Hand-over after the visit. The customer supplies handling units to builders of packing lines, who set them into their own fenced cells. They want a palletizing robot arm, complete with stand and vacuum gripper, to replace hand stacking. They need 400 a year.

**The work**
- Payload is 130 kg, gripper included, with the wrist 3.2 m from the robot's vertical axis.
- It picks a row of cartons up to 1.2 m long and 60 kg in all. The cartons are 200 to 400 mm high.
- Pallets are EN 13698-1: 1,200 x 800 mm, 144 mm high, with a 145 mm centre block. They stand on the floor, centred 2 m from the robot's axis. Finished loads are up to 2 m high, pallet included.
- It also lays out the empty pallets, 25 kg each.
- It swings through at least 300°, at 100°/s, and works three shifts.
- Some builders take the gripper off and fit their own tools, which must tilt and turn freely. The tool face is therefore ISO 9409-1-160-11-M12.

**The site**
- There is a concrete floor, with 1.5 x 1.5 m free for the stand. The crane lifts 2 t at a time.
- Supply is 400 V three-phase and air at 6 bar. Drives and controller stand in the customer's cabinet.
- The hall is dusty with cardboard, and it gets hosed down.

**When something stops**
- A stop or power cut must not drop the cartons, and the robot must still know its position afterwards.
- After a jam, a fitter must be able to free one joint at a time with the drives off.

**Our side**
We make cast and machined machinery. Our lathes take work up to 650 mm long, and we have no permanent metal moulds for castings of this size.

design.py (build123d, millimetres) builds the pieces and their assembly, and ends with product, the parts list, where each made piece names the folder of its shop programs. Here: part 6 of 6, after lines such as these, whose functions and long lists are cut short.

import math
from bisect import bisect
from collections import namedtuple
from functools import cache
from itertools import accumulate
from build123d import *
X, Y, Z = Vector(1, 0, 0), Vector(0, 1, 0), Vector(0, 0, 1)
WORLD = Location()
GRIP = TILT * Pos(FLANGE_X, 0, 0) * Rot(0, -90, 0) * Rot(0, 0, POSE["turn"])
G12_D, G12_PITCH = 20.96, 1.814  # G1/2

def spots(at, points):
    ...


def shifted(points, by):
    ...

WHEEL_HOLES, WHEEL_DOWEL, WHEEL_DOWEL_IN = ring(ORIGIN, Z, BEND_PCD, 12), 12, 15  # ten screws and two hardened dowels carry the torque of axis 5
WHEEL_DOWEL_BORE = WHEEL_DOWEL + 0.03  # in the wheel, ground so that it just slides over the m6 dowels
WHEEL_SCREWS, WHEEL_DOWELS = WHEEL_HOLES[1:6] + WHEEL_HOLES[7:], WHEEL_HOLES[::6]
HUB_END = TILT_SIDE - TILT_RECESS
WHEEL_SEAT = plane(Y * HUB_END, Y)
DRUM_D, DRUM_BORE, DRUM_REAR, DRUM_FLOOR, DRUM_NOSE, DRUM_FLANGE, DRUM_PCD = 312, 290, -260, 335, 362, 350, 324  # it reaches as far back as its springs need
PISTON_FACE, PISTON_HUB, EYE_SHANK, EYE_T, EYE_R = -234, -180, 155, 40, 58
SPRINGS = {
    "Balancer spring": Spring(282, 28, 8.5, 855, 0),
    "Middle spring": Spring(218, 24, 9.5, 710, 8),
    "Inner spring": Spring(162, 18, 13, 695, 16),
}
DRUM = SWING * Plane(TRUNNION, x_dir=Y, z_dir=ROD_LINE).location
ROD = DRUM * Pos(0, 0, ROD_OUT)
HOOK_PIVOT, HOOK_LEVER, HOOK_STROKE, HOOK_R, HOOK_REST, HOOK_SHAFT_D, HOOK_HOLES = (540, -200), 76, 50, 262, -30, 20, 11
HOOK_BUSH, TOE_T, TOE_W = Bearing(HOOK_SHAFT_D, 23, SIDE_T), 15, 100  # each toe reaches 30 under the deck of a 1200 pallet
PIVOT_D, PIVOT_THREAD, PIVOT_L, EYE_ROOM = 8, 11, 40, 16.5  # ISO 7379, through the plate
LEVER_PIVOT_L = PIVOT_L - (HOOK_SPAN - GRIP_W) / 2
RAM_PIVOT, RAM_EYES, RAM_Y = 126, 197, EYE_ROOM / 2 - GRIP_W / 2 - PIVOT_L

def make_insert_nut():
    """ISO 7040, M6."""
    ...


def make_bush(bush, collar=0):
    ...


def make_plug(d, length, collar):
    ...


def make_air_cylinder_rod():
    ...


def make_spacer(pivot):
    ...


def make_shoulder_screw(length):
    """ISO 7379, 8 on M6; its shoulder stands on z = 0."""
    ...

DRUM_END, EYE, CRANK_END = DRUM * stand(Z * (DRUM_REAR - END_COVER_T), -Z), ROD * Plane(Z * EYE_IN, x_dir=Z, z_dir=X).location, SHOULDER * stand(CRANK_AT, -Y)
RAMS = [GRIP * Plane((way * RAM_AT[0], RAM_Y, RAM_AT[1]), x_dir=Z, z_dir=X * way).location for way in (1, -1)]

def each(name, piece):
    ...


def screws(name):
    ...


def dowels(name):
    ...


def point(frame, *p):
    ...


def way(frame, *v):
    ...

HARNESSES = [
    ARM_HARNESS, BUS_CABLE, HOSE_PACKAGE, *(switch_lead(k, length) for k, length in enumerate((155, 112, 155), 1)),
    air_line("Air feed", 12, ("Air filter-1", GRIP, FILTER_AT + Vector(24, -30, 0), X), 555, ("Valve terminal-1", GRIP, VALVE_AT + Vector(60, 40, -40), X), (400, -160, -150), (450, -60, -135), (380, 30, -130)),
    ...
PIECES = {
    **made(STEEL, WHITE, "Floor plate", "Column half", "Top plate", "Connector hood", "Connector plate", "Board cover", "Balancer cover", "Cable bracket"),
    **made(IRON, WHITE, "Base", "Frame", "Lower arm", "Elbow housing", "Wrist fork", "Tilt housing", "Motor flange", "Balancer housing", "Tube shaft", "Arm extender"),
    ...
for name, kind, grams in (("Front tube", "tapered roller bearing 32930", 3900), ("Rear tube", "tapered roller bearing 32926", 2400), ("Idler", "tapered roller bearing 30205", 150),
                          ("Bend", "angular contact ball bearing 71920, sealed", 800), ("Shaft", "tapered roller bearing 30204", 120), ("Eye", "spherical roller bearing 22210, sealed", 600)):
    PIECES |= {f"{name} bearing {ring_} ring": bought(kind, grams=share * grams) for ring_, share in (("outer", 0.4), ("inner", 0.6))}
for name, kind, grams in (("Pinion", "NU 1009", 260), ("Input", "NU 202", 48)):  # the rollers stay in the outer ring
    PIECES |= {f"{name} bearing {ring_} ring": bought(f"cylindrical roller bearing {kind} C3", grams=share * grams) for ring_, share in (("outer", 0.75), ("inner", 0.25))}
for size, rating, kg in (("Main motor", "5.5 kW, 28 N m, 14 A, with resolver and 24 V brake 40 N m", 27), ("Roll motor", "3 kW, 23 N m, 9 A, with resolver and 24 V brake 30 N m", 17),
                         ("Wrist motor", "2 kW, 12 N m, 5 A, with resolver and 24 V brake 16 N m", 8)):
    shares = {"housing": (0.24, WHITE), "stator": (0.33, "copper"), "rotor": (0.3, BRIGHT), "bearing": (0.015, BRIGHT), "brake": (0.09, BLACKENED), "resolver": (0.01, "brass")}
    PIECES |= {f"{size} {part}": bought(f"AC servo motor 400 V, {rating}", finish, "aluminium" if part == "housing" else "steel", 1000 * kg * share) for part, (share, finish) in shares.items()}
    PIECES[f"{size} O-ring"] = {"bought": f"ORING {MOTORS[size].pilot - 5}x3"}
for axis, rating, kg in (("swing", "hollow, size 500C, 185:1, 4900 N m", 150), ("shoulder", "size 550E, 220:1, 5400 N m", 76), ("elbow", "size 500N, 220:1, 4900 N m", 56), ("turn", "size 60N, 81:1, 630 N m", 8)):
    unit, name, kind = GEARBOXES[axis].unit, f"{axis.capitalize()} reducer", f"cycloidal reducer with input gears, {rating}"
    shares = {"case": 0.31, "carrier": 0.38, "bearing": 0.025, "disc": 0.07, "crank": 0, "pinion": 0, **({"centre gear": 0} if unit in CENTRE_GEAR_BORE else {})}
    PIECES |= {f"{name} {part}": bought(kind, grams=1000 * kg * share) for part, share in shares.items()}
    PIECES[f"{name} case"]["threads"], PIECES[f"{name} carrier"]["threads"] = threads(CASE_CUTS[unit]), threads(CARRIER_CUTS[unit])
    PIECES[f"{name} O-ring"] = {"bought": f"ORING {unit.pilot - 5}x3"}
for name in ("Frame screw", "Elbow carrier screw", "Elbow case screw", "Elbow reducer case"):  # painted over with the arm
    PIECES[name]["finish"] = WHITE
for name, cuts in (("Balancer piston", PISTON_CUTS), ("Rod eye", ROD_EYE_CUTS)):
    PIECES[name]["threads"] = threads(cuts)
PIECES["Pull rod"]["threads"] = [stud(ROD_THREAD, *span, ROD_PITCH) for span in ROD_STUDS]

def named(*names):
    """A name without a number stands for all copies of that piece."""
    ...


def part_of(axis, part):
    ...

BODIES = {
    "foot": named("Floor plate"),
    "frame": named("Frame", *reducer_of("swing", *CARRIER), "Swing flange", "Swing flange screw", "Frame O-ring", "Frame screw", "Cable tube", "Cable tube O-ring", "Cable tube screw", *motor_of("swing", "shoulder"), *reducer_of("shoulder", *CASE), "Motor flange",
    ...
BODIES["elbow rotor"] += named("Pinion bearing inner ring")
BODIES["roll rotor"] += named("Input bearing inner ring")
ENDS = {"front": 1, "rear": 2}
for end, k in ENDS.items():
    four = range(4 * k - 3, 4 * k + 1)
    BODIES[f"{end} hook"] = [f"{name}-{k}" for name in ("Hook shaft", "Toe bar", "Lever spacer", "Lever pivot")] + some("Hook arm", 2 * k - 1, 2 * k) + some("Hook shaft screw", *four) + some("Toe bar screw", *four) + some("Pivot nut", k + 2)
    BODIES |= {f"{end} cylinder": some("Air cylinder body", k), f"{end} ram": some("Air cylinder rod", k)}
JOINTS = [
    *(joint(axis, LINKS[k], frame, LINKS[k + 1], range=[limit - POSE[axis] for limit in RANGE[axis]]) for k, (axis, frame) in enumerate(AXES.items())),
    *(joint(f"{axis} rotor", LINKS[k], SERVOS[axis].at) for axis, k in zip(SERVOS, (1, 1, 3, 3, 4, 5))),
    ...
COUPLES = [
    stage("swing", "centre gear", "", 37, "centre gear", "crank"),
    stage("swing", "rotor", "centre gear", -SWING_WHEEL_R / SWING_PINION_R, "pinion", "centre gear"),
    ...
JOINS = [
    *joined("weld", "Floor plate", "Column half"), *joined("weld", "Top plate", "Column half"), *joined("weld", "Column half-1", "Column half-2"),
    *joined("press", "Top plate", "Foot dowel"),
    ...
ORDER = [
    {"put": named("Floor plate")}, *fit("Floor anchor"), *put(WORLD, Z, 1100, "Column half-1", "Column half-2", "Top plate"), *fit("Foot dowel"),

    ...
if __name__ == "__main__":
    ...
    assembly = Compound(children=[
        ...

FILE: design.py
        *each("Air cylinder rod", make_air_cylinder_rod()),  # Air cylinder rod
        *each("Rail plug", make_plug(G12_D, 14, 26)),  # Rail plug

        *each("Hook bush", make_bush(HOOK_BUSH, 1.5)),  # Hook bush
        *each("Cylinder pivot", make_shoulder_screw(PIVOT_L)),  # Cylinder pivot
        *each("Lever pivot", make_shoulder_screw(LEVER_PIVOT_L)),  # Lever pivot
        *each("Cylinder spacer", make_spacer(PIVOT_L)),  # Cylinder spacer
        *each("Lever spacer", make_spacer(LEVER_PIVOT_L)),  # Lever spacer
        *each("Pivot nut", make_insert_nut()),  # Pivot nut
        *screws("Adapter screw"),  # Adapter screw
        *screws("Gripper plate screw"),  # Gripper plate screw
        *screws("Side plate screw"),  # Side plate screw
        *screws("Rail screw"),  # Rail screw
        *dowels("Gripper dowel"),  # Gripper dowel
        *screws("Valve screw"),  # Valve screw
        *screws("Filter screw"),  # Filter screw
        *screws("Hook shaft screw"),  # Hook shaft screw
        *screws("Toe bar screw"),  # Toe bar screw
    ])

    # rated and peak torque at the joint, N m, and speed, degrees a second; the balancer adds up to 10200 N m at the shoulder
    # the speeds are the highest of a move, for which a servo runs past its rated speed, to 3300 rpm
    ratings = {"swing": (4400, 11000, 100), "shoulder": (5200, 13000, 90), "elbow": (4900, 11000, 90), "roll": (1260, 2500, 170), "bend": (1260, 2500, 120), "turn": (625, 1400, 190)}
    product = {
        "name": "Palletizing robot with vacuum gripper",
        "yearly": 400,
        "pieces": PIECES,
        "bodies": BODIES,
        "joins": JOINS,
        "joints": JOINTS,
        "couples": COUPLES,
        "loops": [{"between": ["pull rod", "lower arm"], "at": point(EYE), "axis": way(EYE, Z)},
                  *({"between": [f"{end} ram", f"{end} hook"], "at": point(RAMS[k - 1], Z * RAM_EYES), "axis": way(GRIP, Y)} for end, k in ENDS.items())],
        "springs": [{"copy": f"{name}-1", "from": ["pull rod", point(ROD, Z * (PISTON_FACE + spring.step))], "to": ["balancer", point(DRUM, Z * (DRUM_FLOOR - spring.step))]} for name, spring in SPRINGS.items()],
        "drives": [*({"joint": axis, "by": [part_of(axis, "stator"), part_of(axis, "rotor")], "rated": rated, "peak": peak, "speed": speed, "brake": True} for axis, (rated, peak, speed) in ratings.items()),
                   *({"joint": f"{end} ram", "by": [f"Air cylinder body-{k}", f"Air cylinder rod-{k}"], "rated": 245, "peak": 295, "speed": 200} for end, k in ENDS.items())],
        "tools": [{"on": "Tool flange-1", "at": point(GRIP), "payload_kg": 130}],
        "harnesses": HARNESSES,
        "tolerances": {"together": [["Wrist fork", "Wrist gear cover"], ["Elbow housing", "Gear cover"], ["Gripper adapter", "Gripper plate"]],  # these are dowelled as pairs
                       "Tilt housing": {"features": [{"at": point(WORLD, p - Y * 5), "d": WHEEL_DOWEL, "size": "H7", "position": 0.02} for p in spots(WHEEL_SEAT, WHEEL_DOWELS)]},
                       "Bend wheel": {"features": [{"at": point(WORLD, p), "d": WHEEL_DOWEL_BORE, "size": "H6", "position": 0.02} for p in shifted(WHEEL_DOWELS, Z * (HUB_END + 5))]}},
        "order": ORDER,
        "stands": False,  # it is anchored inside a fence, whose doors stop it
        "mounted": named("Floor plate", "Floor anchor"),
        "spec": {"grams": 2160000, "volts": 400, "mates": [["Tool flange-1", "PCD 160"]]},
        "show": [{"move": {"swing": -85, "shoulder": -26, "elbow": 44, "bend": -18, "turn": 85}, "seconds": 1.5},
                 {"move": {"shoulder": 0, "elbow": 72, "bend": -72}, "seconds": 1},
                 {"move": {"shoulder": -28, "elbow": 26, "bend": 2}, "seconds": 1},
                 {"move": {"swing": -40, "roll": 35, "bend": -20, "turn": 30}, "seconds": 0.8},
                 {"move": {"swing": 0, "shoulder": 0, "elbow": 0, "roll": 0, "bend": 0, "turn": 0}, "seconds": 0.8},
                 {"move": {"shoulder": -3, "elbow": 14, "bend": -11}, "seconds": 0.7},
                 {"move": {"shoulder": 0, "elbow": 0, "bend": 0, "front ram": HOOK_STROKE, "rear ram": HOOK_STROKE}, "seconds": 0.7},
                 {"move": {"front ram": 0, "rear ram": 0}, "seconds": 0.4}],
    }
